Operators of unmanned plant rooms and substations send people on daily rounds to read panels, press buttons and turn switches and handles. They want a wheeled inspection humanoid, with two arms and hands, that does these rounds between people's visits. It works indoors at 0 to 40 °C, among dust and occasional drips, in aisles laid out for people, and charges at a dock whose plug stands 152 mm above the floor.

If power fails, nothing may drop, even with loads held out. With its main battery dead, one person must be able to push the robot away or free a trapped arm.

The maker is a small robot builder with machining, sheet metal, printing, painting and electronics assembly. Suppliers nearby offer casting, forging, moulding, forming, extrusion, gear cutting, heat treatment, grinding and rubber work.

| Need | Target or limit |
|---|---|
| Volume | 100 a year |
| Cost to build | 40,000 euros; 60,000 euros for all tooling |
| Turning about, arms down | within a 1,050 mm circle |
| Height, to pass under pipes | 1,800 mm at most |
| Mass, for raised floors | 125 kg at most |
| Heights that a fingertip must reach, 200 mm ahead of the robot's nose | 400 to 1,500 mm |
| Load in each hand, both at once | 3 kg |
| Travel speed | 1.2 m/s |
| Sills and cable covers on patrol | 15 mm |
| Floor slope while working | 5° |
| Supply and run time | 48 V; 4 h at 450 W average |
| Emergency stop | category 1, IEC 60204-1 |
| Gaps that could trap a finger | ISO 13854, 25 mm |

# The design

The hard part of this brief is the hand. It must work at 400 mm and at 1,500 mm, 200 mm ahead of the nose, with 3 kg in each hand, on a base that turns about within 1.05 m. A small base and a long reach pull against each other, so I settle those two first.

## Reaching low without falling forward

The base comes out at 536 mm over the tyres and about 806 mm over the bumper lamps, so its nose is 403 mm ahead of the middle. A hand 200 mm further on is 603 mm out. With the shoulder 1,228 mm up, a button at 1,500 mm needs √(603² + 272²) = 662 mm of arm. I make the arm 745 mm from shoulder to index fingertip.

With a fixed torso that arm ends at 1,228 − 745 = 483 mm, so it never gets to 400 mm. A lifting column would have to drop the shoulder by 391 mm. That brings the torso's foot from 832 to 441 mm, into the hood, whose main top is at 445 mm. So the torso bows instead, by up to 60° about an axis 714 mm up. The shoulder then stands 445 mm forward and 971 mm high, and the fingertip gets to 400 mm height as far as 520 mm ahead of the nose.

The price is moment. Fully bowed with both arms out as level as the shoulder's 135° allow, the loads alone give 6 × 9.81 × 1.05 = 62 N m at the waist. With torso and arms I estimate 209 N m. A drive for all of that would need nearly three times the rated torque of the one that fits between the pedestal's plates. I put a gas traction spring of 1,650 N inside the pedestal, pulling on a crank 84 mm under the axis. Upright, its line passes through the axis and it does nothing. At 60° its lever is 82 mm, so it gives 135 N m and leaves the drive 74, against a rating of 75.

Four driven wheels carry the base. Car steering can't turn on the spot. Two driven wheels with castors could, but bowed and loaded the centre of mass lies only 85 mm behind the front axle, so the front pair carries (540 − 85)/540 = 84 % of the weight. I don't want that on castors without brakes. So it skids round. A turn on the spot takes roughly 0.7 × 245 N × 270/353 × 0.12 m = 16 N m at each wheel. The bought hub motors give 15 rated and 40 peak, enough for short turns. At 660°/s on a 240 mm tyre they make 1.38 m/s.

With rigid axles, a cable cover under one wheel would lift another off the floor. Each wheel therefore hangs on two milled wishbones with a spring and damper, and can rise 18 mm and drop 7.

The battery, 48 V and 40 Ah, weighs 17 kg. It lies low in a welded tub of 3 mm steel, 40 mm behind the middle, as ballast against the bow. Steel is cheap and its weight is welcome down there. Above the deck the mass limit and the tipping moment both call for aluminium: two 10 mm side plates in 6061, laser cut and then bored, 132 mm apart.

## One joint, four sizes

There are eighteen rotary joints: seven an arm, two in the waist and two in the neck. Designing each alone would sink the cost aim, so all follow one pattern in four sizes, 62 to 108 mm across. That makes 200 to 800 modules of each size a year, which suits turned bar and doesn't repay casting tools.

A planetary gearbox with 10 arc minutes of play would let the fingertip wander 745 × 0.0029 = 2.2 mm from the shoulder alone. I take strain wave sets, 100:1 and 120:1 in the waist. Their hat-shaped flexspline is hollow, and the holding brake sits dry inside it, which saves length.

Torques, with the load 80 mm down the palm:

- Shoulder pitch and roll: 3 × 9.81 × 0.623 = 18 N m from the load. The drive is rated 40, which leaves 22 for the arm itself. Arm and hand, about 7.6 kg, must keep their centre within 290 mm of the shoulder.
- Elbow, and upper arm twist with the elbow bent: 12 N m from the load, rated 25.
- Wrist pitch: 6.3 N m from the load and about 8 with the hand, rated 9. Wrist yaw and forearm twist see less.
- Waist yaw, bowed and turned sideways: about 65 N m by estimate, rated 75.
- Neck: about 2 N m, rated 9.

The gears are rated above these drives: 52, 31, 10 and 87 N m for shoulder, elbow, wrist and waist. Each brake acts through the gear, so the shoulder holds 0.55 × 101 = 56 N m without power, the wrist 12 and the waist 133.

A cross-roller bearing carries each output. Its rings are nipped by 0.03 mm through shims picked to the measured gap. Housings are 6061, output flanges 7075, and rotor shafts hardened 420 stainless, because seals run on them. The arm's links are milled from 7075, which keeps them slim under the covers.

Hands are bought five-finger units on four M3 screws. Developing a hand would cost more than this volume can bear.

## Cables, covers and stopping

Cables outside the arm would catch on handles. Every joint has a centre tube with a lined bore of 5.9 to 14.4 mm, and in each arm and the neck one bus runs from board to board through these tubes. The tube also turns with the output and brings its angle back to a second encoder ring. Crimped contacts pass the tubes one by one and are clipped into their plugs afterwards.

The tooling limit decides the covers. Injection moulds for a hood 536 mm wide, a lower body and a torso would use it up several times over. These large covers are vacuum formed in 3 mm ABS, which asks for draft, rounded edges and open backs. The small arm and head covers are printed and painted, so they need no tools at all.

Where the torso enters the pedestal, a drum about the pitch axis fills the slot at every angle. At full bow its neck stops more than 25 mm short of the sill.

For the stop, two buttons and a radio receiver trip a safety relay. The wheels ramp down at 1 m/s², so 1.38 m/s takes 1.4 s, and the contactors cut the drives at 1.5 s. A small 24 V rescue battery can lift the wheel brakes for towing, or free one arm while a switch is held.

A camera mast would use up the 200 mm left under the height limit, so the cameras sit behind the visor. A lidar on the nose looks round the base. The pedestal hides its view behind, so three range sensors watch there and reversing is held to 0.3 m/s.

Assembly starts with modules built and run in on the bench. Then come tub, wheels and battery; deck with pedestal and waist; torso frame, neck and head; and arms from the shoulder out. Each section gets its covers as it is built, and the torso's back closes last. In service, the power board's fuses are under a hatch, six screws free the hood to slide up the pedestal, and the battery leaves to the rear once the tub's end is off.

## Check against the brief

None of the changes called for here and above is in the model below yet; the waist's brake and drive, the battery, driving while bowed, the finger gaps and the missing quotes hold up its release.

- Turning circle: met, about 935 mm over the corners of the tyres.
- Height: met, 1,599 mm.
- Mass: about 100 kg by estimate; to be weighed.
- Fingertip heights: met; 290 mm ahead of the nose at 1,500 mm, up to 520 mm at 400 mm.
- 3 kg in each hand: to be tested. At full bow and 20 °C the waist has 1 N m in hand, and the wrist about 1. At 0 °C the gas spring loses 20/293 of its force, or 9 N m, which puts the waist 8 over its rating; facing down a slope adds more. Upright with both arms out the gas spring gives no help, and by estimate the waist needs all of its rating. Leaning 10° back with both arms out, the gas spring adds 34 N m to the load, and by estimate the waist then goes slightly over its rating. The controller must bar that lean while loaded arms are held out. It must put other long holds onto the waist brake, and how long the drive may work above 75 N m has to be worked out.
- Speed: met, 1.38 m/s.
- Sills: met on patrol, with 18 mm of rise. Bowed and loaded, the front springs sag and leave less.
- Slope: by estimate it tips at 11° fully bowed with both loads; to be tested.
- Run time: 1,920 Wh / 450 W = 4.3 h with a new battery at room temperature, but missed once age or cold takes over 6 % of its capacity. The pack must grow beyond 40 Ah, by an amount to be settled from the cells' data.
- Dock: met, with a port at 152 mm at each end.
- Temperature, dust and drips: deck and hood have seals, but the lidar's hole leaves a 1 mm gap, and the torso draws unfiltered cooling air through the chest; to be tested. The lidar needs a sponge ring and the chest a filter mat, which will cost some air.
- Stop: laid out for category 1; to be tested.
- Finger gaps: more than 25 mm at the waist, but missed at the elbow, wrist, neck and chest. Fully folded, the forearm comes within 5 mm of the upper arm, and at full nod the chin comes as near the neck; a hanging arm clears the chest by 220 − 39 − 164 = 17 mm. Elbow, nod and inward shoulder roll must stop early enough to leave 25 mm. Soft sleeves must cover what stays narrower at any angle: the elbow's crook, the gap under the jaw, and the wrist, where the sleeve may cost some of the drive's spare 1 N m.
- Holding without power: met by the joints' brakes while the gas spring works, at the waist with 133 N m against 83 in the cold. The hands rely on their lead screws, which must be shown to lock under 3 kg. If the spring fails at full bow, 209 N m beats the brake's 133 and the torso sinks. The waist pitch needs a brake of well over 209/121 = 1.73 N m that shuts as soon as the torso slips. A wider one won't go into the flexspline, so it takes a second friction disc and a slightly longer module; whether the gear stands the catch has to be worked out.
- Towing and arm release: provided; to be tested.
- Cost: not costed, neither the build nor the tooling; both need quotes before release. The single joint pattern, formed and printed covers, and bought hands and wheel motors serve it.

Two more points stay open. If power fails on the move, the wheel brakes pull 4 × 9/0.12 = 300 N, up to 3 m/s², while a full bow tips at 1.9. Beyond 20° of bow the controller therefore keeps to 0.3 m/s. Down a 5° slope that isn't enough: the slope takes 9.81 × sin 5° = 0.86 of the 1.9 and leaves no margin over the stop's ramp. So beyond 20° the wheels must stay braked. Whether it stands 3 m/s² at 20° with both loads out is still to be calculated; if not, that bound must come down. And the slim arm leaves room only for thin cross-rollers in its two twist joints, with little margin at the drives' peak torque. Their moment rating must be compared with the shoulder's 80 N m and the elbow's 50; if it falls short, the controller must cap those peaks.

design.py (build123d, millimetres) builds the pieces and their assembly, and ends with product, the parts list, where each made piece names the folder of its shop programs. Its other words: bodies: what moves as one, the first standing still; joins: how the copies of a body hold; joints: a tree, each at 0 in the pose drawn; loops: pins that close a linkage; couples: gears, screws, belts and cables; rolls: how it runs on the floor; springs: their two ends; cables: drawn only; order: each copy with the way it comes from, and how far; show: about six seconds of the product at work; along: threaded on before the wire is fixed; yearly: how many are made in a year; spec: the ratings, loads, sizes and flows of such a product; drives: what moves each axis; tools: tool points with their payload. Part 1 of 5:

FILE: design.py
"""Vortex: a wheeled inspection humanoid with two seven-axis arms. X is across, Y runs backward, Z is up."""

import math
from bisect import bisect
from contextlib import contextmanager
from dataclasses import dataclass
from functools import cache
from itertools import accumulate

from build123d import *


# ---------------------------------------------------------------- Skeleton
TRACK, WHEELBASE = 456, 540
TYRE_D, TYRE_W, RIM_D = 240, 80, 150
AXLE_Z = TYRE_D / 2
WAIST_Z = 714  # waist pitch axis
SHOULDER_X, SHOULDER_Z = 220, 1228
TWIST_SEAM, UPPER_ARM, ELBOW_AHEAD = 80, 228, 8  # from the shoulder's centre
FOREARM_SEAM, WRIST_DROP, WRIST_STEP, HAND_DROP = 134, 48, 68, 49  # elbow to twist face, to pitch axis, to yaw axis, to wrist ring
NECK_FACE, NOD_Z = 1303, 1385

# Each axis from the stance with hanging arms, palms inward: (least, most). Within these the controller keeps the arms off the body.
RANGES = {"waist pitch": (-10, 60), "waist yaw": (-120, 120), "neck yaw": (-90, 90), "neck pitch": (-30, 30),
          "shoulder pitch": (-45, 135), "shoulder roll": (-10, 120), "arm twist": (-160, 160), "elbow": (0, 140),
          "forearm twist": (-160, 160), "wrist pitch": (-60, 60), "wrist yaw": (-60, 60),
          "finger": (0, 85), "thumb swing": (0, 75), "thumb": (0, 35)}
POSE = {"right": {"shoulder pitch": 0, "shoulder roll": 0, "arm twist": 7, "elbow": 58, "forearm twist": 75, "wrist pitch": 19, "wrist yaw": -56,
                  "fingers": (3, 3, 3, 3), "thumb swing": 70, "thumb": 12},
        "left": {"shoulder pitch": 0, "shoulder roll": 0, "arm twist": 8, "elbow": 108, "forearm twist": -6, "wrist pitch": 25, "wrist yaw": -5,
                 "fingers": (16, 16, 16, 16), "thumb swing": 42, "thumb": 0}}
KNUCKLE_RATIO, THUMB_RATIO = 1.1, 0.7  # outer joints against the driven one

# ---------------------------------------------------------------- Screws and fits; machine screws are class 12.9 (button and countersunk 10.9), set with thread locker
PITCH = {2: 0.4, 2.5: 0.45, 3: 0.5, 4: 0.7, 5: 0.8, 6: 1.0, 8: 1.25}
CLEAR = {2: 2.2, 2.5: 2.7, 3: 3.2, 4: 4.3, 5: 5.3, 6: 6.4, 8: 8.4}  # ISO 273, fine
WIDE = {5: 5.8, 6: 7}  # coarse, where a welded or formed piece sets the place
HEAD = {2: 3.8, 2.5: 4.5, 3: 5.5, 4: 7, 5: 8.5, 6: 10, 8: 13}  # ISO 4762
KEY = {2: 1.5, 2.5: 2, 3: 2.5, 4: 3, 5: 4, 6: 5, 8: 6}
DOWELS = {2.5: 8, 3: 9, 4: 12, 5: 15}  # ISO 2338: diameter, length
SUNK = 2.24  # ISO 10642: head over thread
SLIP, PRESS, BOND = 0.04, 0.02, 0.06  # on the diameter
LEAD = 0.4  # lead-in chamfer
NIP = 0.03  # a clamp meets its bearing's shim so much before it meets its seat
SHIM = 0.2  # for a ring of full width; each is picked in steps of 0.02 to the measured gap, so the nip holds on rings up to 0.12 narrower
COVER_SCREW, COVER_PILOT, COVER_BOSS, COVER_FLOOR = 2.9, 2.3, 9, 3
WELD_NUTS = {5: (10, 4, 7), 6: (11, 5, 8.05)}  # DIN 929: across flats, high, hole
CLINCH_HOLE, GROMMET, HEAD_GROMMET = 4.2, 26, 22
BUTTON_HOLE, BUTTON_DEEP = 22.5, 32
SEAM = 0.3  # between two covers


@dataclass(frozen=True)
class Module:
    """One size of rotary joint. Z runs along its axis."""

    name: str
    outer: float
    case: float  # the motor housing, which is also the pilot in the link
    mount: tuple  # circle, thread, count, length of the mounting screws, length of the closing screws
    out: tuple  # circle, thread, count, pilot, dowel
    roller: tuple  # cross-roller bearing: bore, outside, width
    seal: tuple  # bore, outside
    spline: tuple  # circular spline: outside, circle, thread, width, screw length, holes, pilot
    hat: tuple  # flexspline: barrel, length, and of its brim the outside, inside, thickness, circle, holes and their size
    plates: tuple  # thickness of the cap, the flange's rim, the brake housing's flange and the motor flange
    stator: tuple  # outside, bore, length
    brake: tuple  # outside, length, N m, watts
    shaft: tuple  # bearing seats, bore, outside of its bearings
    lips: tuple  # stock seals of the G series: outside and width of the one round the shaft, width of the one on its nose
    tube: tuple  # outside, bore
    rear_screw: float
    coil_hole: float  # for the brake's lead in its sleeve
    sockets: tuple  # for the lead through the centre tube and for the one from outside; x and y of their mouths on the board
    ratio: int
    watts: int
    torque: tuple  # rated, peak
    gear: tuple  # the strain wave set, a hollow silk-hat one with the mounting sizes of SHG-2A: size, and its own rated and repeated peak torque

    BALL_W, BUSH_L, LIP, PLATE, ENCODERS, BOARD, SPIGOT, RELIEF, WINDING, CHANNEL, BRAKE_HUB = 4, 8, 0.6, 2, 4.1, 1.6, 1.5, 2.2, 2, 1.3, 4
    TUBE_Z, THROAT = -3, 0.5

    head_z = property(lambda m: -0.5 - m.mount[1])
    roller_z = property(lambda m: m.head_z - m.plates[0])
    roller_end = property(lambda m: m.roller_z - m.roller[2])
    shim_z = property(lambda m: m.roller_z + SHIM - NIP)
    mouth = property(lambda m: m.out[3] - 3)  # of the flange's bore
    race = property(lambda m: (m.roller[0] + m.roller[1]) / 2)
    rim_z = property(lambda m: m.roller_end - 2)
    spline_z = property(lambda m: m.rim_z - m.plates[1])
    spline_end = property(lambda m: m.spline_z - m.spline[3])
    spline_pilot = property(lambda m: m.spline[6] + SLIP)
    nose_z = property(lambda m: m.spline_z + 0.3)  # shoulder of the rotor's front bearing
    nose_room = property(lambda m: m.nose_z + m.BALL_W + 0.5 + m.lips[2])
    gear_room = property(lambda m: max(m.spline[0] + 0.8, m.hat[3]))
    brim = property(lambda m: m.hat[2])
    hat_end = property(lambda m: m.spline_z - m.hat[1])
    brim_z = property(lambda m: m.hat_end + m.hat[4])
    motor_z = property(lambda m: m.hat_end - m.plates[2])
    skirt_end = property(lambda m: m.motor_z - m.SPIGOT)
    mount_z = property(lambda m: m.motor_z - m.plates[3])
    brake_z = property(lambda m: m.motor_z + m.brake[1])
    crown_z = property(lambda m: m.brake_z + m.lips[1] + 1)  # top of the brake housing
    winding_z = property(lambda m: m.motor_z - m.CHANNEL)
    stack_z = property(lambda m: m.winding_z - m.WINDING)
    stator_end = property(lambda m: m.winding_z - m.stator[2])
    plate_z = property(lambda m: m.stator_end - 1)
    case_end = property(lambda m: m.plate_z - 0.8)
    plate_end = property(lambda m: m.plate_z - m.PLATE)
    tail_z = property(lambda m: m.plate_end + m.LIP + m.BALL_W)  # shoulder of the rotor's rear bearing
    shaft_end = property(lambda m: m.plate_end - 1.3)
    board_z = property(lambda m: m.plate_end - m.ENCODERS)
    board_end = property(lambda m: m.board_z - m.BOARD)
    board_face = property(lambda m: Pos(0, 0, m.board_end) * Rot(180, 0, 0))
    ring_z = property(lambda m: m.shaft_end - 0.7)  # shoulder of the output's encoder ring
    ring_face = property(lambda m: m.board_z + 1.2)
    wall = property(lambda m: (m.stator[0] + m.case) / 2)  # circle of the rear screws
    board_hole = property(lambda m: m.tube[1] + 4)
    grip_y = property(lambda m: m.board_hole / 2 + 5)
    ball_seat = property(lambda m: m.shaft[2] + BOND / 2)  # the rear bearing locates the rotor both ways, and is set in retaining compound
    hub = property(lambda m: m.shaft[0] + 2)  # bore of wave generator and rotor
    land = property(lambda m: m.shaft[0] + 3)  # the shaft seal runs here
    collar = property(lambda m: m.shaft[0] + 5)  # bore of the brake disc
    lead_r = property(lambda m: m.stator[0] / 2 - 3.5)


# Sockets on the driver boards: right-angle Micro-Fit+ headers with two rows of so many poles, 13 A each. Their sizes run from the header's mouth.
SOCKETS = {"Bus socket": 3, "Power socket": 4}
POLE_PITCH, SOCKET_TAILS, SOCKET_PEG, PEG_Y = 3, 12.2, 3, -4.6
HEADER, PLUG, LATCH = (3.65, 9.9, 7.4), (0.85, 7.7, 6.9), (3.4, 10.3)  # wider than the poles, long, high; the latch's width and the height over it
PEGS = {"Bus socket": (0,), "Power socket": (-2.35, 2.35)}
# The wrist's M2.5 screws stand 0.4 outward in the 3.5 holes of the brim, to pass the circular spline
WRIST = Module("Wrist", 62, 50, (54.8, 2.5, 4, 50, 45), (23, 3, 4, 14, 2.5), (30, 41, 5), (34, 38), (50, 44, 3, 6, 10, 8, 38), (35, 23.5, 60, 48, 2.4, 54, 8, 3.5),
               (1.5, 4, 1.5, 5), (40, 26, 15), (30, 12, 0.12, 3), (12, 9, 18), (21, 3, 3), (8, 6.5), 2, 2.6, ("Bus socket", "Bus socket", 15, 6.2), 100, 50, (9, 16), (14, 10, 36))
ELBOW = Module("Elbow", 74, 60, (66, 3, 8, 55, 45), (36, 4, 6, 20, 3), (45, 56, 5), (49, 53), (60, 54, 3, 6.5, 10, 16, 48), (43, 26.5, 72, 60, 3, 66, 12, 3.4),
               (1.5, 4, 1.5, 8.5), (50, 33, 16), (38, 14, 0.32, 4), (15, 11, 21), (24, 3, 3), (10, 8), 2, 2.6, ("Power socket", "Bus socket", 18, 2.2), 100, 120, (25, 50), (17, 31, 70))
SHOULDER = Module("Shoulder", 86, 70, (76, 3, 8, 65, 55), (40, 5, 6, 24, 4), (50, 66, 8), (55, 61), (70, 62, 3, 7.5, 12, 16, 54), (50, 29, 82, 70, 3, 76, 12, 3.5),
                  (3, 4.5, 2, 9.5), (60, 39, 22), (45, 15, 0.55, 5), (17, 13, 23), (26, 4, 3), (12, 10), 2.5, 2.6, ("Power socket", "Power socket", 20, 2.2), 100, 200, (40, 80), (20, 52, 107))
WAIST = Module("Waist", 108, 90, (96, 4, 8, 80, 70), (48, 6, 6, 30, 5), (60, 90, 13), (68, 78), (85, 75, 4, 10, 16, 16, 67), (62.5, 34, 104, 88, 3.3, 96, 12, 4.5),
               (3.5, 6, 2, 11), (80, 50, 24), (56, 16, 1.1, 7), (25, 19, 32), (35, 4, 4), (18, 15), 2.5, 2.8, ("Power socket", "Power socket", 25, 2.2), 120, 400, (75, 150), (25, 87, 217))
MODULES = (WRIST, ELBOW, SHOULDER, WAIST)
LEAD_BUSH, COIL_WAY = (3.9, 4.8), 75  # lines the hole for the motor's leads; degrees round the axis to the brake's lead
DRIVE_FLAT = 0.8  # deep
LINER_WALL, LINER_FLARE = 0.3, 2.2
GRIP_BASE, GRIP_H, GRIP_D = (6, 4), 6.2, 6.2  # it holds the bundle so high over the board, clear of the liner's mouth

# ---------------------------------------------------------------- Arm
SHOULDER_FACE, ROLL_FACE, ELBOW_FACE, YAW_FACE = 54, 39, 36.5, 33  # output faces from the limb's centre line
THICK_CHEEK, YOKE_CHEEK, ELBOW_CHEEK, CHEEK, HOLDER = 10, 11.5, 7, 6, 7
WRIST_RING_X = -19
WRIST_FACE = WRIST_RING_X + HOLDER - WRIST.mount_z
CAP_D, SHROUD_D, ARM_D, ELBOW_D, WRIST_D = 94, 94, 78, 79, 67
ELBOW_W, FORK_GAP = 92, 56
ARM_WALL = 2
RING_D, RING_H, HAND_PCD = 56, 16, 38  # the hand's flange: 4 x M3
YOKE_SCREWS, UPPER_SCREWS = [(-29, -74), (29, -74)], [(-4, -172), (14, -172)]  # x, z of the screws that close a cover
FOREARM_SCREWS = [(1, -50), (13, -50)]
LUG = 4  # half the thickness of the lugs that they pass
UPRIGHT_W, WRIST_SCREWS, NECK_SCREWS = 38, (12,), (14, 44)  # these go into the edges of a link, so far from its flange

# ---------------------------------------------------------------- Hand
PALM_L, FINGER_W, FINGER_PITCH, PHALANX = 114, 17, 20, (40, 48)
THUMB_ROOT, THUMB_BONES = (24, -19, -42), (26, 34, 24, 28)
THUMB_SPLAY = 42

# ---------------------------------------------------------------- Head
HEAD_WALL = 2.5
EAR_Z, EAR_D, EAR_FACE, EAR_OUT = 1503, 88, 62.5, 88
VISOR_Z, VISOR_W, BEZEL, CHIN_BEZEL = (1391, 1562), 122, 4.5, 11
PORT_Z = 1472
HEAD_SHELF, HEAD_SHEET = 1452, 2

# ---------------------------------------------------------------- Torso
TORSO_Z = (832, 1302)
SHELL_WALL = 3
KEEL_Y, KEEL_Z, KEEL_R = -128, 1034, 714  # the chest's front is an arc
PANEL_W, PANEL_Z, PANEL_T = 106, (836, 1242), 2
BACK_Y = 96
ARMHOLE_X, ARMHOLE_Z = 143.5, 1102
TRIM_T = (4, 8, 4)  # trim, band, side plate
FRAME_Y, FRAME_T, FRAME_PLATE = 50, 5, 12
COLUMN_Z, COLUMN_D = (792, 878), 102

# ---------------------------------------------------------------- Pedestal
PEDESTAL_W, PEDESTAL_Z = 178, (400, 783)
SLOPE_TOP, SLOPE = -62, 26  # the front's top edge, and its lean
PEDESTAL_BACK = (92, 122)  # at top and foot
SLOT_W, DARK_W, DARK_CORNER, DARK_FOOT, DARK_TOP = 105, 102, 18, 300, 133  # the dark panel's ends, down the slope
LEG_X, LEG_T = 66, 10

# ---------------------------------------------------------------- Chassis
BODY_W, BODY_L, BODY_Z, BROW_Z, HOOD_Z = 536, 756, 252, 378, 445
NOSE_Z, LIDAR_Y, LIDAR_Z = 453, -290, 412
TUB_W, TUB_L, TUB_Z, TUB_T, TUB_LIP = 208, 670, (107, 303), 3, 25
END_Y, END_BEND, FRONT_DRAFT = 348, 10, 3.5
DECK_T = 5
DECK_Z = TUB_Z[1] + DECK_T
BAND_W, BAND_Z, BAND_DEEP, EYE_X, EYE_Z = 322, (277, 351), 16, 140, 327
STRIP_X, STRIP_Z, STRIP_W = 187, (204, 355), 10
BUMPER_W, BUMPER_H, BUMPER_Z, BUMPER_DEEP, LAMP_X, LAMP = 356, 88, 221, 27, 134, (30, 50)
PORT, CHARGE_Z = (72, 36), 152
BOX_VENTS, BOX_VENT_Z = (52, 66), (135, 168)  # upright slots beside the port
SKIRT_X, SKIRT_L, SKIRT_Z = 240, WHEELBASE - TYRE_D - 24, 140
INNER_PIVOT, OUTER_PIVOT, PIVOT_RISE, WISHBONE_W = (130, 133), (170, 128), 42, 60
DAMPER_FOOT, DAMPER_TOP, SPRING_SEAT = (170, 200), (140, 288), 16
WHEEL_IN = TRACK / 2 - TYRE_W / 2
HUB_X, HUB_PCD = 64, 56  # from the tyre's inner face


# ================================================================ Features
SUB, CUT = Mode.SUBTRACT, Mode.INTERSECT
UNDER = (Align.CENTER, Align.CENTER, Align.MAX)
OVER = (Align.CENTER, Align.CENTER, Align.MIN)
FLIP = Rot(180, 0, 0)
X, Y, Z = Vector(1, 0, 0), Vector(0, 1, 0), Vector(0, 0, 1)
FAR = 2000


def seat(origin, z, x=None):
    """A place whose Z points out of the face that a screw or module sits on."""
    return Location(Plane(origin, z_dir=z, x_dir=x) if x else Plane(origin, z_dir=z))


def circle(count, pcd, z=0, start=0, at=Location()):
    return [at * Rot(0, 0, start + 360 * k / count) * Pos(pcd / 2, 0, z) for k in range(count)]


def lifted(seats, z):
    return [s * Pos(0, 0, z) for s in seats]


def flipped(seats):
    return [s * FLIP for s in seats]


def turned(*corners, mode=Mode.ADD, at=Location()):
    """Revolves an outline of corners (diameter, z) or (diameter, z, chamfer) about Z."""
    plain, points = [Vector(c[0] / 2, 0, c[1]) for c in corners], []
    for k, (c, p) in enumerate(zip(corners, plain)):
        sides = (plain[k - 1], plain[(k + 1) % len(plain)])
        points += [p + (q - p).normalized() * c[2] for q in sides] if len(c) > 2 else [p]
    add(at * Solid.revolve(Face(Wire.make_polygon(points)), 360, Axis.Z), mode=mode)


def ring(bore_d, outside, top, bottom, edge=0):
    turned(*[(d, z, edge) if edge else (d, z) for d, z in ((bore_d, top), (outside, top), (outside, bottom), (bore_d, bottom))])


def bore(seats, d, depth, mode=SUB):
    with Locations(*seats):
        Cylinder(d / 2, depth, align=UNDER, mode=mode)


def boss(seats, d, height):
    with Locations(*seats):
        Cylinder(d / 2, height, align=OVER)


def cone(seats, d, small):
    """A 90 degree countersink or lead-in."""
    with Locations(*seats):
        Cone(small / 2, d / 2, (d - small) / 2, align=UNDER, mode=SUB)


def tapped(seats, m, depth, blind=False):
    bore(seats, m, depth)
    if blind:
        bore(seats, round((m - PITCH[m]) * 20) / 20, depth + 3 * PITCH[m])


def sunk(seats, m, depth):
    bore(seats, CLEAR[m], depth)
    cone(seats, SUNK * m, CLEAR[m])


def counterbored(seats, m, depth, sink):
    bore(seats, CLEAR[m], depth)
    bore(seats, HEAD[m] + 0.6, sink)


def dowel_holes(seats, d, depth):
    """Blind, and reamed for a press."""
    bore(seats, d - PRESS / 2, depth + 1.1)
    bore(seats, d - 0.2, depth + 1.6)


def block(xs, ys, zs, mode=Mode.ADD):
    with Locations([(sum(xs) / 2, sum(ys) / 2, sum(zs) / 2)]):
        Box(*(abs(b - a) for a, b in (xs, ys, zs)), mode=mode)


def across(x):
    """A sketch plane with Y and Z as its axes; it extrudes toward +X."""
    return Plane.YZ.offset(x)


def facing(y):
    """A sketch plane with X and Z as its axes; it extrudes toward -Y."""
    return Plane.XZ.offset(-y)


def outline(*corners, mode=Mode.ADD):
    """A polygon of corners (u, v) or (u, v, radius)."""
    if sum(a[0] * b[1] - a[1] * b[0] for a, b in zip(corners, corners[1:] + corners[:1])) < 0:
        corners = corners[::-1]
    face = Face(Wire.make_polygon([c[:2] for c in corners]))
    for c in (c for c in corners if len(c) > 2):
        face = face.fillet_2d(c[2], [min(face.vertices(), key=lambda v: (Vector(v) - Vector(c[:2])).length)])
    add(face, mode=mode)


def both_sides(*corners):
    return [*corners, *((-c[0], *c[1:]) for c in corners[::-1])]


def disc(u, v, d, mode=Mode.ADD):
    with Locations((u, v)):
        Circle(d / 2, mode=mode)


def slot(a, b, width, mode=Mode.ADD):
    way = Vector(b) - Vector(a)
    with Locations((Vector(a) + Vector(b)) / 2):
        SlotCenterToCenter(way.length, width, math.degrees(math.atan2(way.Y, way.X)), mode=mode)


def window(u, v, w, h, r, mode=SUB):
    with Locations((u, v)):
        RectangleRounded(w, h, r, mode=mode)


def largest(shape):
    return max(shape.solids(), key=lambda s: s.volume)


# ================================================================ Sculpted bodies
def eased(rows, count, steps):
    """Rows at even steps, on curves that pass through the given ones without overshoot."""
    rates = [[(v - u) / h for u, v in zip(a, b)] for a, b, h in zip(rows, rows[1:], steps)]
    slopes = [rates[0], *([2 * p * q / (p + q) if p * q > 0 else 0 for p, q in zip(a, b)] for a, b in zip(rates, rates[1:])), rates[-1]]
    out = []
    for i in range(count):
        s, k = i * sum(steps) / (count - 1), 0
        while k < len(steps) - 1 and s > steps[k]:
            s, k = s - steps[k], k + 1
        t, h = s / steps[k], steps[k]
        out.append([(1 + 2 * t) * (1 - t) ** 2 * a + t * (1 - t) ** 2 * h * p + t * t * (3 - 2 * t) * b + t * t * (t - 1) * h * q
                    for a, b, p, q in zip(rows[k], rows[k + 1], slopes[k], slopes[k + 1])])
    return out


def strides(rows, columns):
    return [math.hypot(b[0] - a[0], max(abs(b[i] - a[i]) for i in columns)) for a, b in zip(rows, rows[1:])]


def oval(z, x0, x1, y0, y1, n, count=32):
    """Evenly spaced points round a superellipse; n is 2 for an ellipse and 6 for nearly a box."""
    power = lambda v: math.copysign(abs(v) ** (2 / n), v) if abs(v) > 1e-9 else 0
    fine = [Vector((x0 + x1) / 2 + (x1 - x0) / 2 * power(math.cos(t)), (y0 + y1) / 2 + (y1 - y0) / 2 * power(math.sin(t)), z)
            for t in (k * math.pi / 200 for k in range(401))]
    run = [0, *accumulate((b - a).length for a, b in zip(fine, fine[1:]))]
    spots = [(min(bisect(run, s := run[-1] * (k + 0.5) / count) - 1, 399), s) for k in range(count)]
    return [fine[i] + (fine[i + 1] - fine[i]) * ((s - run[i]) / (run[i + 1] - run[i])) for i, s in spots]


def inward(rings, wall, closed):
    """The rings moved into the body by the wall, square to its surface."""
    out = []
    for i, points in enumerate(rings):
        before, after, n, row = rings[max(i - 1, 0)], rings[min(i + 1, len(rings) - 1)], len(points), []
        for j, p in enumerate(points):
            a, b = (points[j - 1], points[(j + 1) % n]) if closed else (points[max(j - 1, 0)], points[min(j + 1, n - 1)])
            way = lambda u, v: (v - u).normalized() if (v - u).length > 1e-9 else Vector()
            row.append(p - (way(a, p) + way(p, b)).cross(way(before[j], p) + way(p, after[j])).normalized() * wall)
        out.append(row)
    return out


def skin(rings, wall=0, ends=(None, None), closed=True, panels=False):
    """A smooth solid through rings of points that rise along Z; with a wall, the room inside it, whose flat ends lie at the heights in ends.
    panels: each four steps of a ring are a face of their own."""
    if wall:
        rings = inward(rings, wall, closed)
        for k, z in zip((0, -1), ends):
            rings[k] = [Vector(p.X, p.Y, z) for p in rings[k]]
    wires = []
    for r in rings:
        if panels:
            run = r + r[:closed]
            edges = [Edge.make_spline(run[k:k + 5], parameters=list(range(5))) for k in range(0, len(run) - 1, 4)]
        else:
            edges = [Edge.make_spline(r, periodic=True, parameters=list(range(len(r) + 1)))]
        wires.append(Wire(edges if closed else edges + [Edge.make_line(r[-1], r[0])]))
    return Solid.make_loft(wires)


def straight(a, b):
    return [a + (b - a) * (k / 4) for k in range(4)]


def corner(a, tip, b):
    return [a * (1 - t) ** 2 + tip * (2 * t * (1 - t)) + b * t ** 2 for t in (0, 0.25, 0.5, 0.75)]


def limb(rows, wall=0, shut=(False, False), count=18):
    """A smooth solid through rows (z, x0, x1, y0, y1, n); with a wall, its room, which runs past each end that isn't shut."""
    rings = [oval(*r) for r in eased(rows, count, strides(rows, (1, 2, 3, 4)))]
    return skin(rings, wall, (rows[0][0] + (wall if shut[0] else -2), rows[-1][0] - (wall if shut[1] else -2)))


def facets(points, radius):
    """The convex body round the points, with all edges rounded."""
    with BuildPart() as p:
        ConvexPolyhedron(points)
        offset(amount=radius, kind=Kind.ARC)
    return p.part


def barrel(at, d, z0, z1, edges=(0, 0)):
    """A cylinder along the Z of a place, with rounded ends."""
    with BuildPart() as p:
        with BuildSketch(Plane.XZ):
            outline((0, z0), *((d / 2, z, r) if r else (d / 2, z) for z, r in zip((z0, z1), edges)), (0, z1))
        revolve(axis=Axis.Z)
    return at * p.part


def half_space(origin, normal):
    return Solid.make_box(2 * FAR, 2 * FAR, FAR, Plane(Plane(origin, z_dir=normal).from_local_coords((-FAR, -FAR, 0)), x_dir=Plane(origin, z_dir=normal).x_dir, z_dir=normal))


def clamshell(outer, shell, screws, lug_y, part_way, front):
    """One half of a cover. Screws from behind pass the rear half's bosses and the link's lugs, and cut into the front half's."""
    side = -1 if front else 1
    seats = [seat((x, lug_y + side * LUG, z), Y * side) for x, z in screws]
    posts = [(s * Solid.make_cylinder(COVER_BOSS / 2, 60)) & outer for s in seats]
    with BuildPart() as p:
        add(shell)
        add(half_space(Y * side * SEAM / 2, Vector(part_way) * side), mode=CUT)
        add(posts)
        if front:
            bore(flipped(seats), COVER_PILOT, 10)
        else:
            bore(flipped(seats), CLEAR[3], COVER_FLOOR)
            bore(flipped(lifted(seats, COVER_FLOOR)), 6.2, 60)
    return largest(p.part)


def half_sleeve(outer, shell, seats, side):
    """One half of a cover that is screwed to the edge of a link."""
    with BuildPart() as p:
        add(shell)
        add(half_space(Y * side * SEAM / 2, Y * side), mode=CUT)
        add([(s * Solid.make_cylinder(COVER_BOSS / 2, 60)) & outer for s in seats])
        bore(flipped(seats), CLEAR[3], COVER_FLOOR)
        bore(flipped(lifted(seats, COVER_FLOOR)), 6.2, 60)
    return largest(p.part)


def folded(path, thickness, radius):
    """The section of a sheet bent square at each corner of the path; the metal lies to the left of it."""
    points = [Vector(p) for p in path]
    ways = [(b - a).normalized() for a, b in zip(points, points[1:])]
    lefts = [Z.cross(w) * thickness for w in ways]
    near, far = [path[0]], [tuple(points[0] + lefts[0])[:2]]
    for k in range(1, len(ways)):
        inside = ways[k - 1].cross(ways[k]).Z < 0
        near.append((*path[k], radius + thickness * (not inside)))
        far.append((*tuple(points[k] + lefts[k - 1] + lefts[k])[:2], radius + thickness * inside))
    outline(*near, path[-1], tuple(points[-1] + lefts[-1])[:2], *far[::-1])


# ================================================================ Standard parts
def hex_socket(z, key, depth):
    with BuildSketch(Plane.XY.offset(z)) as s:
        RegularPolygon(key / 2, 6, major_radius=False)
    extrude(s.sketch, -depth, mode=SUB)


def cap_screw(m, length):
    with BuildPart() as p:
        turned((0, m), (HEAD[m], m, m / 10), (HEAD[m], 0), (m, 0), (m, -length, min(0.12 * m, 0.6)), (0, -length))
        hex_socket(m, KEY[m], 0.55 * m)
    return p.part


def sunk_screw(m, length):
    with BuildPart() as p:
        turned((0, 0), (SUNK * m, 0), (m, (1 - SUNK) * m / 2), (m, -length, m / 10), (0, -length))
        hex_socket(0, {3: 2, 4: 2.5, 5: 3, 6: 4}[m], 0.44 * m)
    return p.part


def button_screw(m, length):
    d, h = {3: 5.7, 4: 7.6, 5: 9.5, 6: 10.5}[m], 0.55 * m
    with BuildPart() as p:
        turned((0, h), (0.42 * d, h), (0.9 * d, 0.4 * h), (d, 0.15 * h), (d, 0), (m, 0), (m, -length, min(0.12 * m, 0.6)), (0, -length))
        hex_socket(h, {3: 2, 4: 2.5, 5: 3, 6: 4}[m] * 0.9, 0.6 * h)
    return p.part


def tapping_screw(d, length):
    with BuildPart() as p:
        turned((0, 2.4), (3.6, 2.4), (5.5, 1.4), (5.5, 0), (d, 0), (d, 0.8 * d - length), (0.6, -length), (0, -length))
    return p.part


def dowel(d, length):
    with BuildPart() as p:
        turned((0, length), (d, length, d / 10), (d, 0, d / 10), (0, 0))
    return p.part


def nut(m, flats, height):
    with BuildPart() as p:
        with BuildSketch():
            RegularPolygon(flats / 2, 6, major_radius=False)
            Circle(m / 2, mode=SUB)
        extrude(amount=height)
    return p.part


def weld_nut(m):
    """Its collar sits in the sheet's hole."""
    flats, high, hole = WELD_NUTS[m]
    with BuildPart() as p:
        add(nut(m, flats, high))
        ring(m, hole - 0.1, 0, -0.7)
    return p.part


def make_clinch_nut_m3():
    with BuildPart() as p:
        turned((3, 1.5), (6.3, 1.5), (6.3, 0), (CLINCH_HOLE, 0), (CLINCH_HOLE, -0.9), (3, -0.9))
    return p.part


def grommet(hole, sheet):
    """Pushed in from above, cone first; the sheet's upper face is at 0."""
    with BuildPart() as p:
        turned((hole - 8, 2, 1), (hole + 4, 2, 1), (hole + 4, 0), (hole, 0), (hole, -sheet), (hole + 3, -sheet), (hole - 1, -sheet - 2), (hole - 8, -sheet - 2, 1))
    return p.part


def standoff(m, length):
    """Hexagon spacer: a stud below, a tapped hole above."""
    with BuildPart() as p:
        with BuildSketch():
            RegularPolygon((2 * m - 1) / 2, 6, major_radius=False)
        extrude(amount=length)
        bore([Location()], m, m + 1, Mode.ADD)
        tapped([Pos(0, 0, length)], m, min(length - 1, 14))
    return p.part


def shoulder_screw(length):
    """ISO 7379, shoulder 8, thread M6."""
    with BuildPart() as p:
        turned((0, 5.5), (13, 5.5, 0.5), (13, 0), (7.96, 0), (7.96, -length), (6, -length), (6, -length - 10, 0.6), (0, -length - 10))
        hex_socket(5.5, 4, 3.3)
    return p.part


def plain_ring(bore_d, outside, top, bottom):
    with BuildPart() as p:
        ring(bore_d, outside, top, bottom)
    return p.part


def bearing_ring(bore_d, outside, width, outer, race=None):
    race = race or (bore_d + outside) / 2
    return plain_ring(race + 0.2, outside, width, 0) if outer else plain_ring(bore_d, race - 0.2, width, 0)


# ================================================================ Rotary joint modules
def brim_seats(m, z, at):
    return circle(m.hat[6], m.mount[0], z, 0, at)


def mount_seats(m, z, at=Location()):
    seats = brim_seats(m, z, at)
    return seats[::2] if m.mount[2] == 4 else seats[1::3] + seats[2::3]


def closing_seats(m, z, at=Location()):
    seats = brim_seats(m, z, at)
    return seats[1::4] if m.mount[2] == 4 else seats[::3]


def out_seats(m, z=0, at=Location()):
    return circle(m.out[2], m.out[0], z, 45 if m.out[2] == 4 else 0, at)


def dowel_seat(m, z=0, at=Location()):
    return circle(1, m.out[0], z, 90, at)


def spline_seats(m, z):
    return circle(m.spline[5], m.spline[1], z, 180 / m.spline[5])


def plate_seats(m, z):
    return circle(2, m.wall, z)


def rear_seats(m, z):
    return circle(3, m.wall, z, 30)


def brake_seats(m, z):
    return circle(3, m.brake[0] - 4, z, COIL_WAY + 60)


def coil_way(m, z):
    return circle(1, m.wall, z, COIL_WAY)


def lead_way(m, z):
    return circle(1, 2 * m.lead_r, z, 90)


def socket_seats(m):
    """On the board's face. The first takes the lead that comes through the centre tube, the second the one from outside."""
    return [(name, Pos(s * m.sockets[2], m.sockets[3])) for name, s in zip(m.sockets, (1, -1))]


def through_bolts(m, top, depth):
    bore(mount_seats(m, top) + closing_seats(m, top), CLEAR[m.mount[1]], depth)


def bearing_cap(m):
    """Clamps the cross-roller bearing's outer ring by a shim, and holds the output seal."""
    collar, lip = m.mount[0] - HEAD[m.mount[1]] - 0.5, m.roller_z + 1
    with BuildPart() as p:
        turned((m.seal[1], -0.5, 0.3), (collar, -0.5, 0.3), (collar, m.head_z), (m.outer, m.head_z, 0.3), (m.outer, m.roller_z - 1), (m.roller[1] + SLIP, m.roller_z - 1, 0.3),
               (m.roller[1] + SLIP, m.shim_z), (m.seal[1] - 1, m.shim_z), (m.seal[1] - 1, lip), (m.seal[1], lip))
        through_bolts(m, m.head_z, 6)
    return p.part


def gear_housing(m):
    """Its skirt centres the flexspline and the motor housing. The bearing's seat stays tight until it is 40 K warmer."""
    top, lip, seat_d, skirt = m.roller_z - 1, m.roller_end - 1.5, m.roller[1] - round(m.roller[1] / 2100, 2), m.brim + SLIP
    with BuildPart() as p:
        turned((seat_d, top, LEAD), (m.outer, top, 0.3), (m.outer, m.skirt_end), (skirt, m.skirt_end, 0.3), (skirt, m.brim_z), (m.gear_room, m.brim_z, 0.2), (m.gear_room, lip),
               (m.race + 2, lip), (m.race + 2, m.roller_end), (seat_d, m.roller_end))
        through_bolts(m, top, top - m.brim_z)
    return p.part


def shim(m, outer):
    return plain_ring(*((m.race + 2, m.roller[1]) if outer else (m.roller[0] + 0.1, m.seal[0])), m.shim_z, m.shim_z - SHIM)


def output_flange(m):
    """Carries the circular spline, the cross-roller bearing and the centre tube; its mouth is flared for the cable.
    The rotor's front bearing floats in its pocket, with a seal behind it that keeps the grease out of the hollow shaft."""
    pilot, seat_d, step, floor = m.out[3] - SLIP, m.roller[0] + PRESS / 2, m.roller[0] + 2.5, m.spline_z + 1
    with BuildPart() as p:
        turned((m.mouth, m.SPIGOT), (pilot, m.SPIGOT, LEAD), (pilot, 0), (seat_d, 0, LEAD), (seat_d, m.roller_end), (step, m.roller_end),
               (step, m.rim_z), (m.spline[0], m.rim_z), (m.spline[0], m.spline_z), (m.spline_pilot, m.spline_z, 0.3), (m.spline_pilot, floor),
               (m.shaft[2] + PRESS, floor, LEAD), (m.shaft[2] + PRESS, m.nose_room),
               (m.tube[0], m.nose_room, LEAD), (m.tube[0], m.TUBE_Z), (m.tube[1], m.TUBE_Z), (m.tube[1], m.TUBE_Z + m.THROAT))
        tapped(out_seats(m), m.out[1], 2.5 * m.out[1], blind=True)
        dowel_holes(dowel_seat(m), m.out[4], 2 * m.out[4])
        tapped(spline_seats(m, m.rim_z), m.spline[2], m.plates[1])
    return p.part


def clamp_ring(m):
    """Pressed on against the shim of the bearing's inner ring. It stands proud by the nip, so the next link's screws clamp that ring; the seal runs on it."""
    with BuildPart() as p:
        ring(m.roller[0] - PRESS / 2, m.seal[0], 0, m.shim_z, 0.3)
    return p.part


def centre_tube(m):
    """Pressed into the flange. Its rear end runs in the rotor shaft's bush, right beside the shoulder for the encoder ring."""
    (d, hole), journal, end = m.tube, m.shaft_end + m.BUSH_L + 2, m.board_z - 1
    with BuildPart() as p:
        turned((hole, m.TUBE_Z), (d + 2 * PRESS, m.TUBE_Z, 0.3), (d + 2 * PRESS, journal), (d - SLIP, journal - 1), (d - SLIP, m.ring_z),
               (hole + 1 + PRESS, m.ring_z), (hole + 1 + PRESS, end, 0.2), (hole, end, 0.2))
    return p.part


def tube_liner(m):
    """Bonded into the whole length of the centre tube; its bell mouth keeps the cable off the tube's end and off the board, which lifts off over it."""
    r, neck = m.tube[1] / 2 - LINER_WALL, m.board_end - 0.3
    lip, outside = r + LINER_FLARE, (m.tube[1] - BOND) / 2
    with BuildPart() as p:
        with BuildSketch(Plane.XZ):
            disc(lip, neck, 2 * LINER_FLARE)
            disc(lip, neck, 2 * (lip - outside), SUB)
            outline((0, neck), (lip, neck), (lip, neck - 2 * LINER_FLARE), (0, neck - 2 * LINER_FLARE), mode=CUT)
            outline((r, m.TUBE_Z + m.THROAT), (outside, m.TUBE_Z + m.THROAT), (outside, neck), (r, neck))
        revolve(axis=Axis.Z)
    return p.part


def brake_housing(m):
    """A dry cup that reaches into the hollow of the flexspline. The brake hangs under its crown, whose seal keeps the grease out."""
    cup, room, pilot, foot, floor = m.brake[0] + 2.4, m.brake[0] + 0.1, m.case - SLIP, m.motor_z - 1, m.crown_z - m.lips[1]
    with BuildPart() as p:
        turned((m.lips[0], m.crown_z, LEAD), (cup, m.crown_z, 0.5), (cup, m.hat_end), (m.brim - 0.1, m.hat_end, 0.3), (m.brim - 0.1, m.motor_z), (pilot, m.motor_z), (pilot, foot, 0.3),
               (m.case - 2.2, foot), (m.case - 2.2, m.motor_z), (room, m.motor_z, LEAD), (room, m.brake_z), (m.land + 1.5, m.brake_z), (m.land + 1.5, floor), (m.lips[0], floor))
        through_bolts(m, m.hat_end, m.plates[2])
        bore(brake_seats(m, m.crown_z), CLEAR[2], m.crown_z - m.brake_z)
    return p.part


def motor_housing(m):
    """The brake's lead crosses the recess in its face to the way in its wall."""
    stator = m.stator[0]
    with BuildPart() as p:
        turned((stator - 2.6, m.winding_z), (m.case, m.winding_z), (m.case, m.motor_z, 0.2), (m.brim, m.motor_z, 0.3), (m.brim, m.mount_z, 0.3),
               (m.case - SLIP, m.mount_z), (m.case - SLIP, m.case_end, LEAD), (stator, m.case_end, LEAD), (stator, m.stack_z), (stator - 2.6, m.stack_z))
        bore(mount_seats(m, m.motor_z), CLEAR[m.mount[1]], m.plates[3])
        tapped(closing_seats(m, m.motor_z), m.mount[1], m.plates[3])
        tapped(flipped(rear_seats(m, m.case_end)), m.rear_screw, 7, blind=True)
        tapped(flipped(plate_seats(m, m.case_end)), 2, 7, blind=True)
        bore(coil_way(m, m.winding_z), m.coil_hole, 60)
    return p.part


def rim_reliefs(m):
    """Middle radius, width, depth and angles of the cuts that leave three lands for the board."""
    width = 10
    land = math.degrees((width + HEAD[m.rear_screw]) / m.wall)
    return m.wall / 2, width, m.RELIEF, [(30 + 120 * k + land, 150 + 120 * k - land) for k in range(3)]


def end_plate(m):
    """Closes the motor housing with two screws of its own; it carries the rear bearing and, on its rim, the driver board."""
    radius, width, depth, arcs = rim_reliefs(m)
    spigot, room, hub, lip = m.stator[0] - SLIP, m.stator[0] - 1.5, m.shaft[2] + 3 - SLIP, m.plate_end + m.LIP
    with BuildPart() as p:
        turned((m.ball_seat, m.tail_z, 0.3), (hub, m.tail_z, 0.3), (hub, m.plate_z), (spigot, m.plate_z, LEAD), (spigot, m.case_end), (m.case - 0.3, m.case_end),
               (m.case - 0.3, m.board_z, 0.3), (room, m.board_z), (room, m.plate_end), (m.shaft[2] - 2, m.plate_end), (m.shaft[2] - 2, lip), (m.ball_seat, lip))
        with BuildSketch(Plane.XY.offset(m.board_z)):
            for start, end in arcs:
                SlotArc(Edge.make_circle(radius, start_angle=start, end_angle=end), width)
        extrude(amount=depth, mode=SUB)
        bore(rear_seats(m, m.case_end), CLEAR[m.rear_screw], 10)
        bore(plate_seats(m, m.case_end), CLEAR[2], 10)
        bore(lead_way(m, m.plate_z), LEAD_BUSH[1], m.PLATE)
        bore(coil_way(m, m.case_end), m.coil_hole + 0.3, 10)
    return p.part


def shaft_seats(m):
    """The ground rounds from nose to tail: diameter, top, bottom."""
    journal, hub = m.shaft[0] + PRESS / 2, m.hub - SLIP
    steps = (m.nose_room - 0.4, m.nose_z, m.spline_end, m.motor_z + m.BRAKE_HUB, m.stack_z, m.tail_z, m.shaft_end)
    return list(zip((journal, hub, m.land, m.collar - SLIP, hub, journal), steps, steps[1:]))


def shaft_flats(m):
    """For the wave generator and the brake disc: distance from the axis, and the shoulder that each ends in."""
    return [(m.hub / 2 - DRIVE_FLAT, m.spline_end), (m.collar / 2 - DRIVE_FLAT, m.motor_z)]


def rotor_shaft(m, stock=0):
    """Hardened to 50 HRC; the seats, and the tracks of both seals, are plunge ground. Each part on it stops on a shoulder. stock: on the diameter, before grinding."""
    seats, hole, bush = shaft_seats(m), m.shaft[1], m.tube[0] + 2 - stock
    rising = [c for d, top, bottom in seats[:4] for c in ((d + stock, top, (0.15 if d == m.land else 0.3) + stock / 2), (d + stock, bottom))]
    falling = [c for d, top, bottom in seats[4:] for c in ((d + stock, top), (d + stock, bottom, 0.3 + stock / 2))]
    with BuildPart() as p:
        turned((hole, seats[0][1]), *rising, *falling, (bush, m.shaft_end, 0.3 + stock / 2), (bush, m.shaft_end + m.BUSH_L), (hole, m.shaft_end + m.BUSH_L))
        for x, z in shaft_flats(m):
            block((x, m.collar), (-m.collar, m.collar), (z, 0), SUB)
    return p.part


def driver_board(m):
    """Its underside, with the two encoder chips, faces the motor."""
    with BuildPart() as p:
        ring(m.board_hole, m.case - 0.2, m.BOARD, 0)
        bore([Pos(s.position.X, -s.position.Y, m.BOARD) for s in rear_seats(m, 0)], CLEAR[m.rear_screw], m.BOARD)
        bore([at * Pos(x, PEG_Y, m.BOARD) for name, at in socket_seats(m) for x in PEGS[name]], SOCKET_PEG, m.BOARD)
    return p.part


def circular_spline(m):
    with BuildPart() as p:
        turned((m.hat[0] + 0.2, m.spline_z + 0.8), (m.spline[6], m.spline_z + 0.8), (m.spline[6], m.spline_z), (m.spline[0], m.spline_z),
               (m.spline[0], m.spline_end), (m.hat[0] + 0.2, m.spline_end))
        bore(spline_seats(m, m.spline_z), m.hat[7], m.spline[3])
    return p.part


def flexspline(m):
    """A barrel, a diaphragm that runs outward from it, and a brim."""
    d, web = m.hat[0], m.hat_end + 0.5
    with BuildPart() as p:
        turned((d - 1, m.spline_z), (d, m.spline_z), (d, web + 0.5), (m.hat[3], web + 0.5), (m.hat[3], m.brim_z), (m.brim, m.brim_z), (m.brim, m.hat_end),
               (m.hat[3], m.hat_end), (m.hat[3], web), (d - 1, web))
        bore(circle(m.hat[6], m.hat[5], m.brim_z), m.hat[7], m.hat[4])
    return p.part


def drive_flat(d, bottom, top):
    """In the bore of a hub."""
    block((d / 2 - DRIVE_FLAT + SLIP / 2, d / 2 + 0.1), (-d / 5, d / 5), (bottom, top))


def wave_generator(m):
    with BuildPart() as p:
        ring(m.hub, m.hat[0] - 1.2, m.spline_z, m.spline_end)
        ring(m.hub, m.hub + 0.8, m.nose_z, m.spline_z)
        drive_flat(m.hub, m.spline_end, m.spline_z)
    return p.part


def ball_ring(m, outer):
    return bearing_ring(m.shaft[0], m.shaft[2], m.BALL_W, outer)


def lip_seal(bore_d, outside, top, bottom):
    """Its lip is at the end called top."""
    way = math.copysign(1, bottom - top)
    with BuildPart() as p:
        turned((outside + SLIP, top), (outside + SLIP, bottom), (bore_d + 1.2, bottom), (bore_d, top + way), (bore_d, top + way / 2), (bore_d + 1, top))
    return p.part


def output_seal(m):
    return lip_seal(*m.seal, m.roller_z + 3.8, m.roller_z + 1)


def shaft_seal(m):
    return lip_seal(m.land, m.lips[0], m.crown_z, m.crown_z - m.lips[1])


def nose_seal(m):
    return lip_seal(m.shaft[0], m.shaft[2] + PRESS, m.nose_room - m.lips[2], m.nose_room)


def tube_bush(m):
    with BuildPart() as p:
        ring(m.tube[0], m.tube[0] + 2 + PRESS, m.shaft_end + m.BUSH_L, m.shaft_end, 0.3)
    return p.part


def stator(m):
    """Lamination stack with its potted end windings."""
    d, hole = m.stator[:2]
    with BuildPart() as p:
        ring(hole, d - BOND, m.stack_z, m.stator_end + m.WINDING)
        ring(hole + 2, d - 3, m.winding_z, m.stator_end)
    return p.part


def rotor(m):
    return plain_ring(m.hub, m.stator[1] - 1, m.stack_z, m.stator_end + m.WINDING)


def brake(m):
    """Magnet body with coil and springs, armature and counter plate; the friction disc runs between the last two, and the lead lies in a shallow flute."""
    d, hole, mouth, end = m.brake[0], m.land + 1, m.collar + 3, m.motor_z
    with BuildPart() as p:
        turned((hole, m.brake_z), (d, m.brake_z), (d, end), (mouth, end), (mouth, end + 1.2), (d - 3.5, end + 1.2), (d - 3.5, end + 2.9), (mouth, end + 2.9),
               (mouth, end + m.BRAKE_HUB + 0.4), (hole, end + m.BRAKE_HUB + 0.4))
        tapped(brake_seats(m, m.brake_z), 2, 5)
        bore(flipped(circle(1, d - 0.8, end, COIL_WAY)), 1.8, 6)
    return p.part


def brake_disc(m):
    with BuildPart() as p:
        ring(m.collar, m.collar + 2.6, m.motor_z + m.BRAKE_HUB, m.motor_z)
        ring(m.collar, m.brake[0] - 4, m.motor_z + 2.8, m.motor_z + 1.3)
        drive_flat(m.collar, m.motor_z + 1.3, m.motor_z + 2.8)
    return p.part


def motor_ring(m):
    """Pressed on as far as the rear bearing's inner ring."""
    d, hole, stop, top = m.shaft[0], m.shaft[0] - PRESS, m.plate_end + m.LIP, m.plate_end - 0.3
    with BuildPart() as p:
        turned((hole, stop), (d + 2, stop), (d + 2, top), (d + 11, top), (d + 11, m.ring_face), (d + 7, m.ring_face), (d + 7, m.shaft_end), (hole, m.shaft_end))
    return p.part


def output_ring(m):
    with BuildPart() as p:
        ring(m.tube[1] + 1, m.shaft[0] + 6, m.ring_z, m.ring_face)
        ring(m.tube[1] + 1, m.tube[1] + 3, m.ring_z, m.board_z - 1)
    return p.part


def make_lead_bush():
    return plain_ring(LEAD_BUSH[0], LEAD_BUSH[1] - BOND, 0, -Module.PLATE)


def coil_sleeve(m):
    return plain_ring(1.8, m.coil_hole - BOND, m.winding_z, m.board_z + m.RELIEF - 0.5)


def socket(name):
    """The header with its plug latched in; the leads leave along Y. Without the pins and pegs in the board."""
    poles = SOCKETS[name] * POLE_PITCH
    wide = lambda w: (-w / 2, w / 2)
    with BuildPart() as p:
        block(wide(poles + HEADER[0]), (-HEADER[1], 0), (0, HEADER[2]))
        block(wide(poles - 2.4), (-SOCKET_TAILS, 0), (0, HEADER[2] - 1.8))
        block(wide(poles + PLUG[0]), (0, PLUG[1]), [HEADER[2] / 2 + z for z in wide(PLUG[2])])
        block(wide(LATCH[0]), (-4, PLUG[1] - 1), (PLUG[2], LATCH[1]))
    return p.part


def make_lead_grip():
    """A saddle, and the cable tie that binds the sleeved bundle to it."""
    with BuildPart() as p:
        Box(*GRIP_BASE, GRIP_H - GRIP_D / 2 - 0.1, align=OVER)
        with BuildSketch(facing(0)):
            disc(0, GRIP_H, GRIP_D + 1.6)
            disc(0, GRIP_H, GRIP_D, SUB)
        extrude(amount=1.25, both=True)
    return p.part


def holder(m, at, depth, thread=None):
    """The bore and tapped circle that a module's housing is screwed to, with room for the tips of its closing screws."""
    face = at * Pos(0, 0, m.mount_z)
    bore([face], m.case, depth)
    cone([face], m.case + 2 * LEAD, m.case)
    tapped(mount_seats(m, 0, face), m.mount[1], thread or depth, blind=bool(thread))
    if (tips := m.mount[4] + m.mount_z - m.head_z) > 0:
        bore(closing_seats(m, 0, face), CLEAR[m.mount[1]], tips + 1)


def output_seat(m, at, thick, pilot_depth, heads):
    """Pilot, dowel hole and screw holes for a module's output flange."""
    bore([at * FLIP], m.out[3], pilot_depth)
    cone([at * FLIP], m.out[3] + 2 * LEAD, m.out[3])
    bore(dowel_seat(m, thick, at), m.out[4] + PRESS, thick)
    seats = out_seats(m, thick, at)
    if heads == "sunk":
        sunk(seats, m.out[1], thick)
    elif heads == "bored":
        counterbored(seats, m.out[1], thick, m.out[1])
    else:
        bore(seats, CLEAR[m.out[1]], thick)


def make_wrist_bearing_cap():
    return bearing_cap(WRIST)


def make_wrist_gear_housing():
    return gear_housing(WRIST)


def make_wrist_output_flange():
    return output_flange(WRIST)


def make_wrist_clamp_ring():
    return clamp_ring(WRIST)


def make_wrist_centre_tube():
    return centre_tube(WRIST)


def make_wrist_brake_housing():
    return brake_housing(WRIST)


def make_wrist_motor_housing():
    return motor_housing(WRIST)


def make_wrist_end_plate():
    return end_plate(WRIST)


def make_wrist_rotor_shaft():
    return rotor_shaft(WRIST)


def make_wrist_driver_board():
    return driver_board(WRIST)


def make_elbow_bearing_cap():
    return bearing_cap(ELBOW)


def make_elbow_gear_housing():
    return gear_housing(ELBOW)


def make_elbow_output_flange():
    return output_flange(ELBOW)


def make_elbow_clamp_ring():
    return clamp_ring(ELBOW)


def make_elbow_centre_tube():
    return centre_tube(ELBOW)


def make_elbow_brake_housing():
    return brake_housing(ELBOW)


def make_elbow_motor_housing():
    return motor_housing(ELBOW)


def make_elbow_end_plate():
    return end_plate(ELBOW)


def make_elbow_rotor_shaft():
    return rotor_shaft(ELBOW)


def make_elbow_driver_board():
    return driver_board(ELBOW)


def make_shoulder_bearing_cap():
    return bearing_cap(SHOULDER)


def make_shoulder_gear_housing():
    return gear_housing(SHOULDER)


def make_shoulder_output_flange():
    return output_flange(SHOULDER)


def make_shoulder_clamp_ring():
    return clamp_ring(SHOULDER)


def make_shoulder_centre_tube():
    return centre_tube(SHOULDER)


def make_shoulder_brake_housing():
    return brake_housing(SHOULDER)


def make_shoulder_motor_housing():
    return motor_housing(SHOULDER)


def make_shoulder_end_plate():
    return end_plate(SHOULDER)

def make_shoulder_rotor_shaft():
    return rotor_shaft(SHOULDER)


def make_shoulder_driver_board():
    return driver_board(SHOULDER)


def make_waist_bearing_cap():
    return bearing_cap(WAIST)


def make_waist_gear_housing():
    return gear_housing(WAIST)


def make_waist_output_flange():
    return output_flange(WAIST)


def make_waist_clamp_ring():
    return clamp_ring(WAIST)


def make_waist_centre_tube():
    return centre_tube(WAIST)


def make_waist_brake_housing():
    return brake_housing(WAIST)


def make_waist_motor_housing():
    return motor_housing(WAIST)


def make_waist_end_plate():
    return end_plate(WAIST)


def make_waist_rotor_shaft():
    return rotor_shaft(WAIST)


def make_waist_driver_board():
    return driver_board(WAIST)


# ================================================================ Arm
# Where each module's output face lies in the links that it joins
PITCH_AT = seat((-SHOULDER_FACE, 0, 0), X, Z)
ROLL_AT = seat((0, -ROLL_FACE, 0), -Y, X)
TWIST_AT = Pos(0, 0, -TWIST_SEAM)
ELBOW_AT = seat((ELBOW_FACE, 0, 0), X, -Y)
ELBOW_CENTRE = Pos(0, -ELBOW_AHEAD, -UPPER_ARM)
FOREARM_END = Pos(0, ELBOW_AHEAD, -FOREARM_SEAM)
FOREARM_AT = FOREARM_END * Rot(0, 0, 90) * FLIP  # its plugs face the open side of the link
FOREARM_ROOM = math.ceil(WRIST.mount_z - WRIST.board_end + LATCH[1] + 0.5)
FOREARM_BORE, PLUG_WINDOW = 24, (44, 12, 3.2)  # the module's bore ends over its board's parts; a window with round corners takes the plugs
WRIST_AT = seat((WRIST_FACE, 0, 0), X, Y)
YAW_AT = seat((0, -YAW_FACE, 0), -Y, X)
ROLL_RING = -ROLL_FACE - SHOULDER.mount_z
YAW_RING = -YAW_FACE - WRIST.mount_z
SHROUD_SEATS = [seat((0, ROLL_RING + THICK_CHEEK, z), Y) for z in (-39.8, 39.8)]
BARREL_SEATS = flipped(circle(2, WRIST.mount[0], WRIST.mount_z - HOLDER, 135, Pos(0, 0, -WRIST_STEP) * YAW_AT))
SHROUD_END, SHROUD_BOSS, BARREL_END, BARREL_GRIP = 66, 16, 45.5, 7
GROOVE, GROOVE_DEEP, BUS_WAY, UPRIGHT_WAY = 10.5, 4.5, 7, 35  # the cable's ways; the last is how far from the axis it passes an upright link
GROOVE_END = WRIST_D / 2 + 3.5
LID_D, LID_T = 16, 0.8  # a flush lid holds the cable in its groove, off the screw heads that pass it
LID_SEATS = {"shoulder": seat((-SHOULDER_FACE, 23, 0), -X), "yoke": seat((0, -ROLL_FACE, -35), Y), "wrist cross": seat((WRIST_FACE, 0, -24), -X), "hand": seat((0, -YAW_FACE, -24), Y),
             "head": seat((WRIST_FACE, 0, NOD_Z + 24), -X)}
YOKE_KNEE, YOKE_WAYS = -10.6, [(-54, -ROLL_FACE - 2), (-49, -ROLL_FACE - BUS_WAY)]  # y of the knee's back; end and floor of the cable's two steps through it


def cover_holes(screws, y=0):
    bore([seat((x, y + LUG, z), Y) for x, z in screws], CLEAR[3], 2 * LUG)


def lid_recess(link):
    bore([LID_SEATS[link]], LID_D + 0.3, LID_T)


def make_groove_lid():
    with BuildPart() as p:
        Cylinder(LID_D / 2, LID_T, align=UNDER)
    return p.part


def make_shoulder_link():
    """Joins the pitch module's flange to the roll module's housing."""
    back, half = ROLL_RING + THICK_CHEEK, 28
    with BuildPart() as p:
        with BuildSketch(across(-SHOULDER_FACE)):
            outline((back, -half), (back, half), (-half, half, 24), (-half, -half, 24))
        extrude(amount=THICK_CHEEK)
        with BuildSketch(facing(back)):
            Circle(SHOULDER.outer / 2)
            outline((THICK_CHEEK - SHOULDER_FACE, -half), (0, -half), (0, half), (THICK_CHEEK - SHOULDER_FACE, half))
        extrude(amount=THICK_CHEEK)
        holder(SHOULDER, ROLL_AT, THICK_CHEEK)
        output_seat(SHOULDER, PITCH_AT, THICK_CHEEK, BUS_WAY, "bored")
        with BuildSketch(across(-SHOULDER_FACE)):  # the cable's way under the ring
            slot((0, 0), (back, 0), BUS_WAY)
        extrude(amount=BUS_WAY, mode=SUB)
        lid_recess("shoulder")
        tapped(SHROUD_SEATS, 3, THICK_CHEEK)
    return p.part


def make_shoulder_shroud():
    back = seat((0, 0, 0), Y, X)
    with BuildPart() as p:
        add(barrel(back, SHROUD_D, 1 - ROLL_FACE, SHROUD_END, (0, 14)))
        add(barrel(seat((0, 0, 0), -X, Y), SHROUD_D + 2, 14, SHOULDER_FACE - 0.5))
        block((-FAR, FAR), (-FAR, 1 - ROLL_FACE), (-FAR, FAR), SUB)
        add(barrel(back, SHROUD_D - 6, -50, SHROUD_END - 3, (0, 11)), mode=SUB)
        with BuildSketch(across(-SHOULDER_FACE)):  # for the link and its cable
            window(-22, 0, 112, 57, 3, Mode.ADD)
            slot((0, 0), (40, 0), BUS_WAY + 2)
        extrude(amount=30, mode=SUB)
        add([(s * Solid.make_cylinder(5.5, 48)) & barrel(back, SHROUD_D - 2, 0, SHROUD_END - 1, (0, 13)) for s in SHROUD_SEATS])
        add(barrel(back, SHOULDER.case + 0.8, 0, SHROUD_END - 10), mode=SUB)
        bore(flipped(SHROUD_SEATS), CLEAR[3], 60)
        bore(flipped(heads := lifted(SHROUD_SEATS, SHROUD_BOSS)), 6.2, 30)
        block((-2.3, 2.3), (heads[0].position.Y, SHROUD_END - 10), [s.position.Z for s in heads], SUB)  # leaves no film beside the heads
    return largest(p.part)


def make_shoulder_yoke():
    """Hangs from the roll module's flange, and takes the flange of the upper arm's twist module. Its knee fills the cover,
    for the whole pitch moment bends it there.."""
    front, floor, half, knee = -ROLL_FACE - YOKE_CHEEK, THICK_CHEEK - TWIST_SEAM, 28, YOKE_KNEE
    inside = [(knee, -54), (-22, -50), (-ROLL_FACE, -50, 5.2), (-ROLL_FACE, 0)]
    with BuildPart() as p:
        with BuildSketch(across(-20)):
            outline((front, 0), (front, -44), (-49, -52), (-44, -61), (-29, -76, 5.2), (-29, -TWIST_SEAM), (knee, -TWIST_SEAM), *inside)
        extrude(amount=40)
        with BuildSketch(across(-half)):
            outline((front, 0), (front, -36.5), (-47, -40.5, 5.2), (-46, -51), (-40, -61), (-30, -69), (knee, -69), *inside)
        extrude(amount=2 * half)
        with BuildSketch(facing(-ROLL_FACE)):
            Circle(half)
        extrude(amount=YOKE_CHEEK)
        with BuildSketch(Plane.XY.offset(-TWIST_SEAM)):
            outline(*both_sides((24, knee), (24, -LUG), (34, -LUG), (34, LUG), (24, LUG), (24, LUG + 5), (11, 24)))
        extrude(amount=THICK_CHEEK)
        output_seat(SHOULDER, ROLL_AT, YOKE_CHEEK, YOKE_CHEEK, "bored")
        output_seat(ELBOW, TWIST_AT, THICK_CHEEK, THICK_CHEEK, "bored")
        bore(out_seats(ELBOW, THICK_CHEEK + 20, TWIST_AT), HEAD[4] + 0.6, 20)
        for z, y in YOKE_WAYS:
            with BuildSketch(facing(knee)) as way:
                slot((0, 0), (0, z), BUS_WAY)
            extrude(way.sketch, knee - y, mode=SUB)
        lid_recess("yoke")
        cover_holes(YOKE_SCREWS)
    return p.part


YOKE_ROWS = [(0.5 - TWIST_SEAM, -39, 39, -39, 39, 2), (-76, -39, 39, -39.2, 39, 2), (-68, -39, 39, -44, 38.5, 2.5), (-60, -39, 39, -50.5, 36, 3.2), (-50, -39.5, 39.5, -53.7, 34, 3.9),
             (-38, -42, 42, -53.7, 30, 3.9), (-24, -46, 46, -53.7, 24, 3.6)]
CAP_Y = -54
ARM_VENT, YOKE_VENTS, ELBOW_VENTS = 3.5, [(x, -59) for x in (-20, 20)], [(8 * k, -165) for k in range(-2, 3)]  # small holes in the front covers: x, z
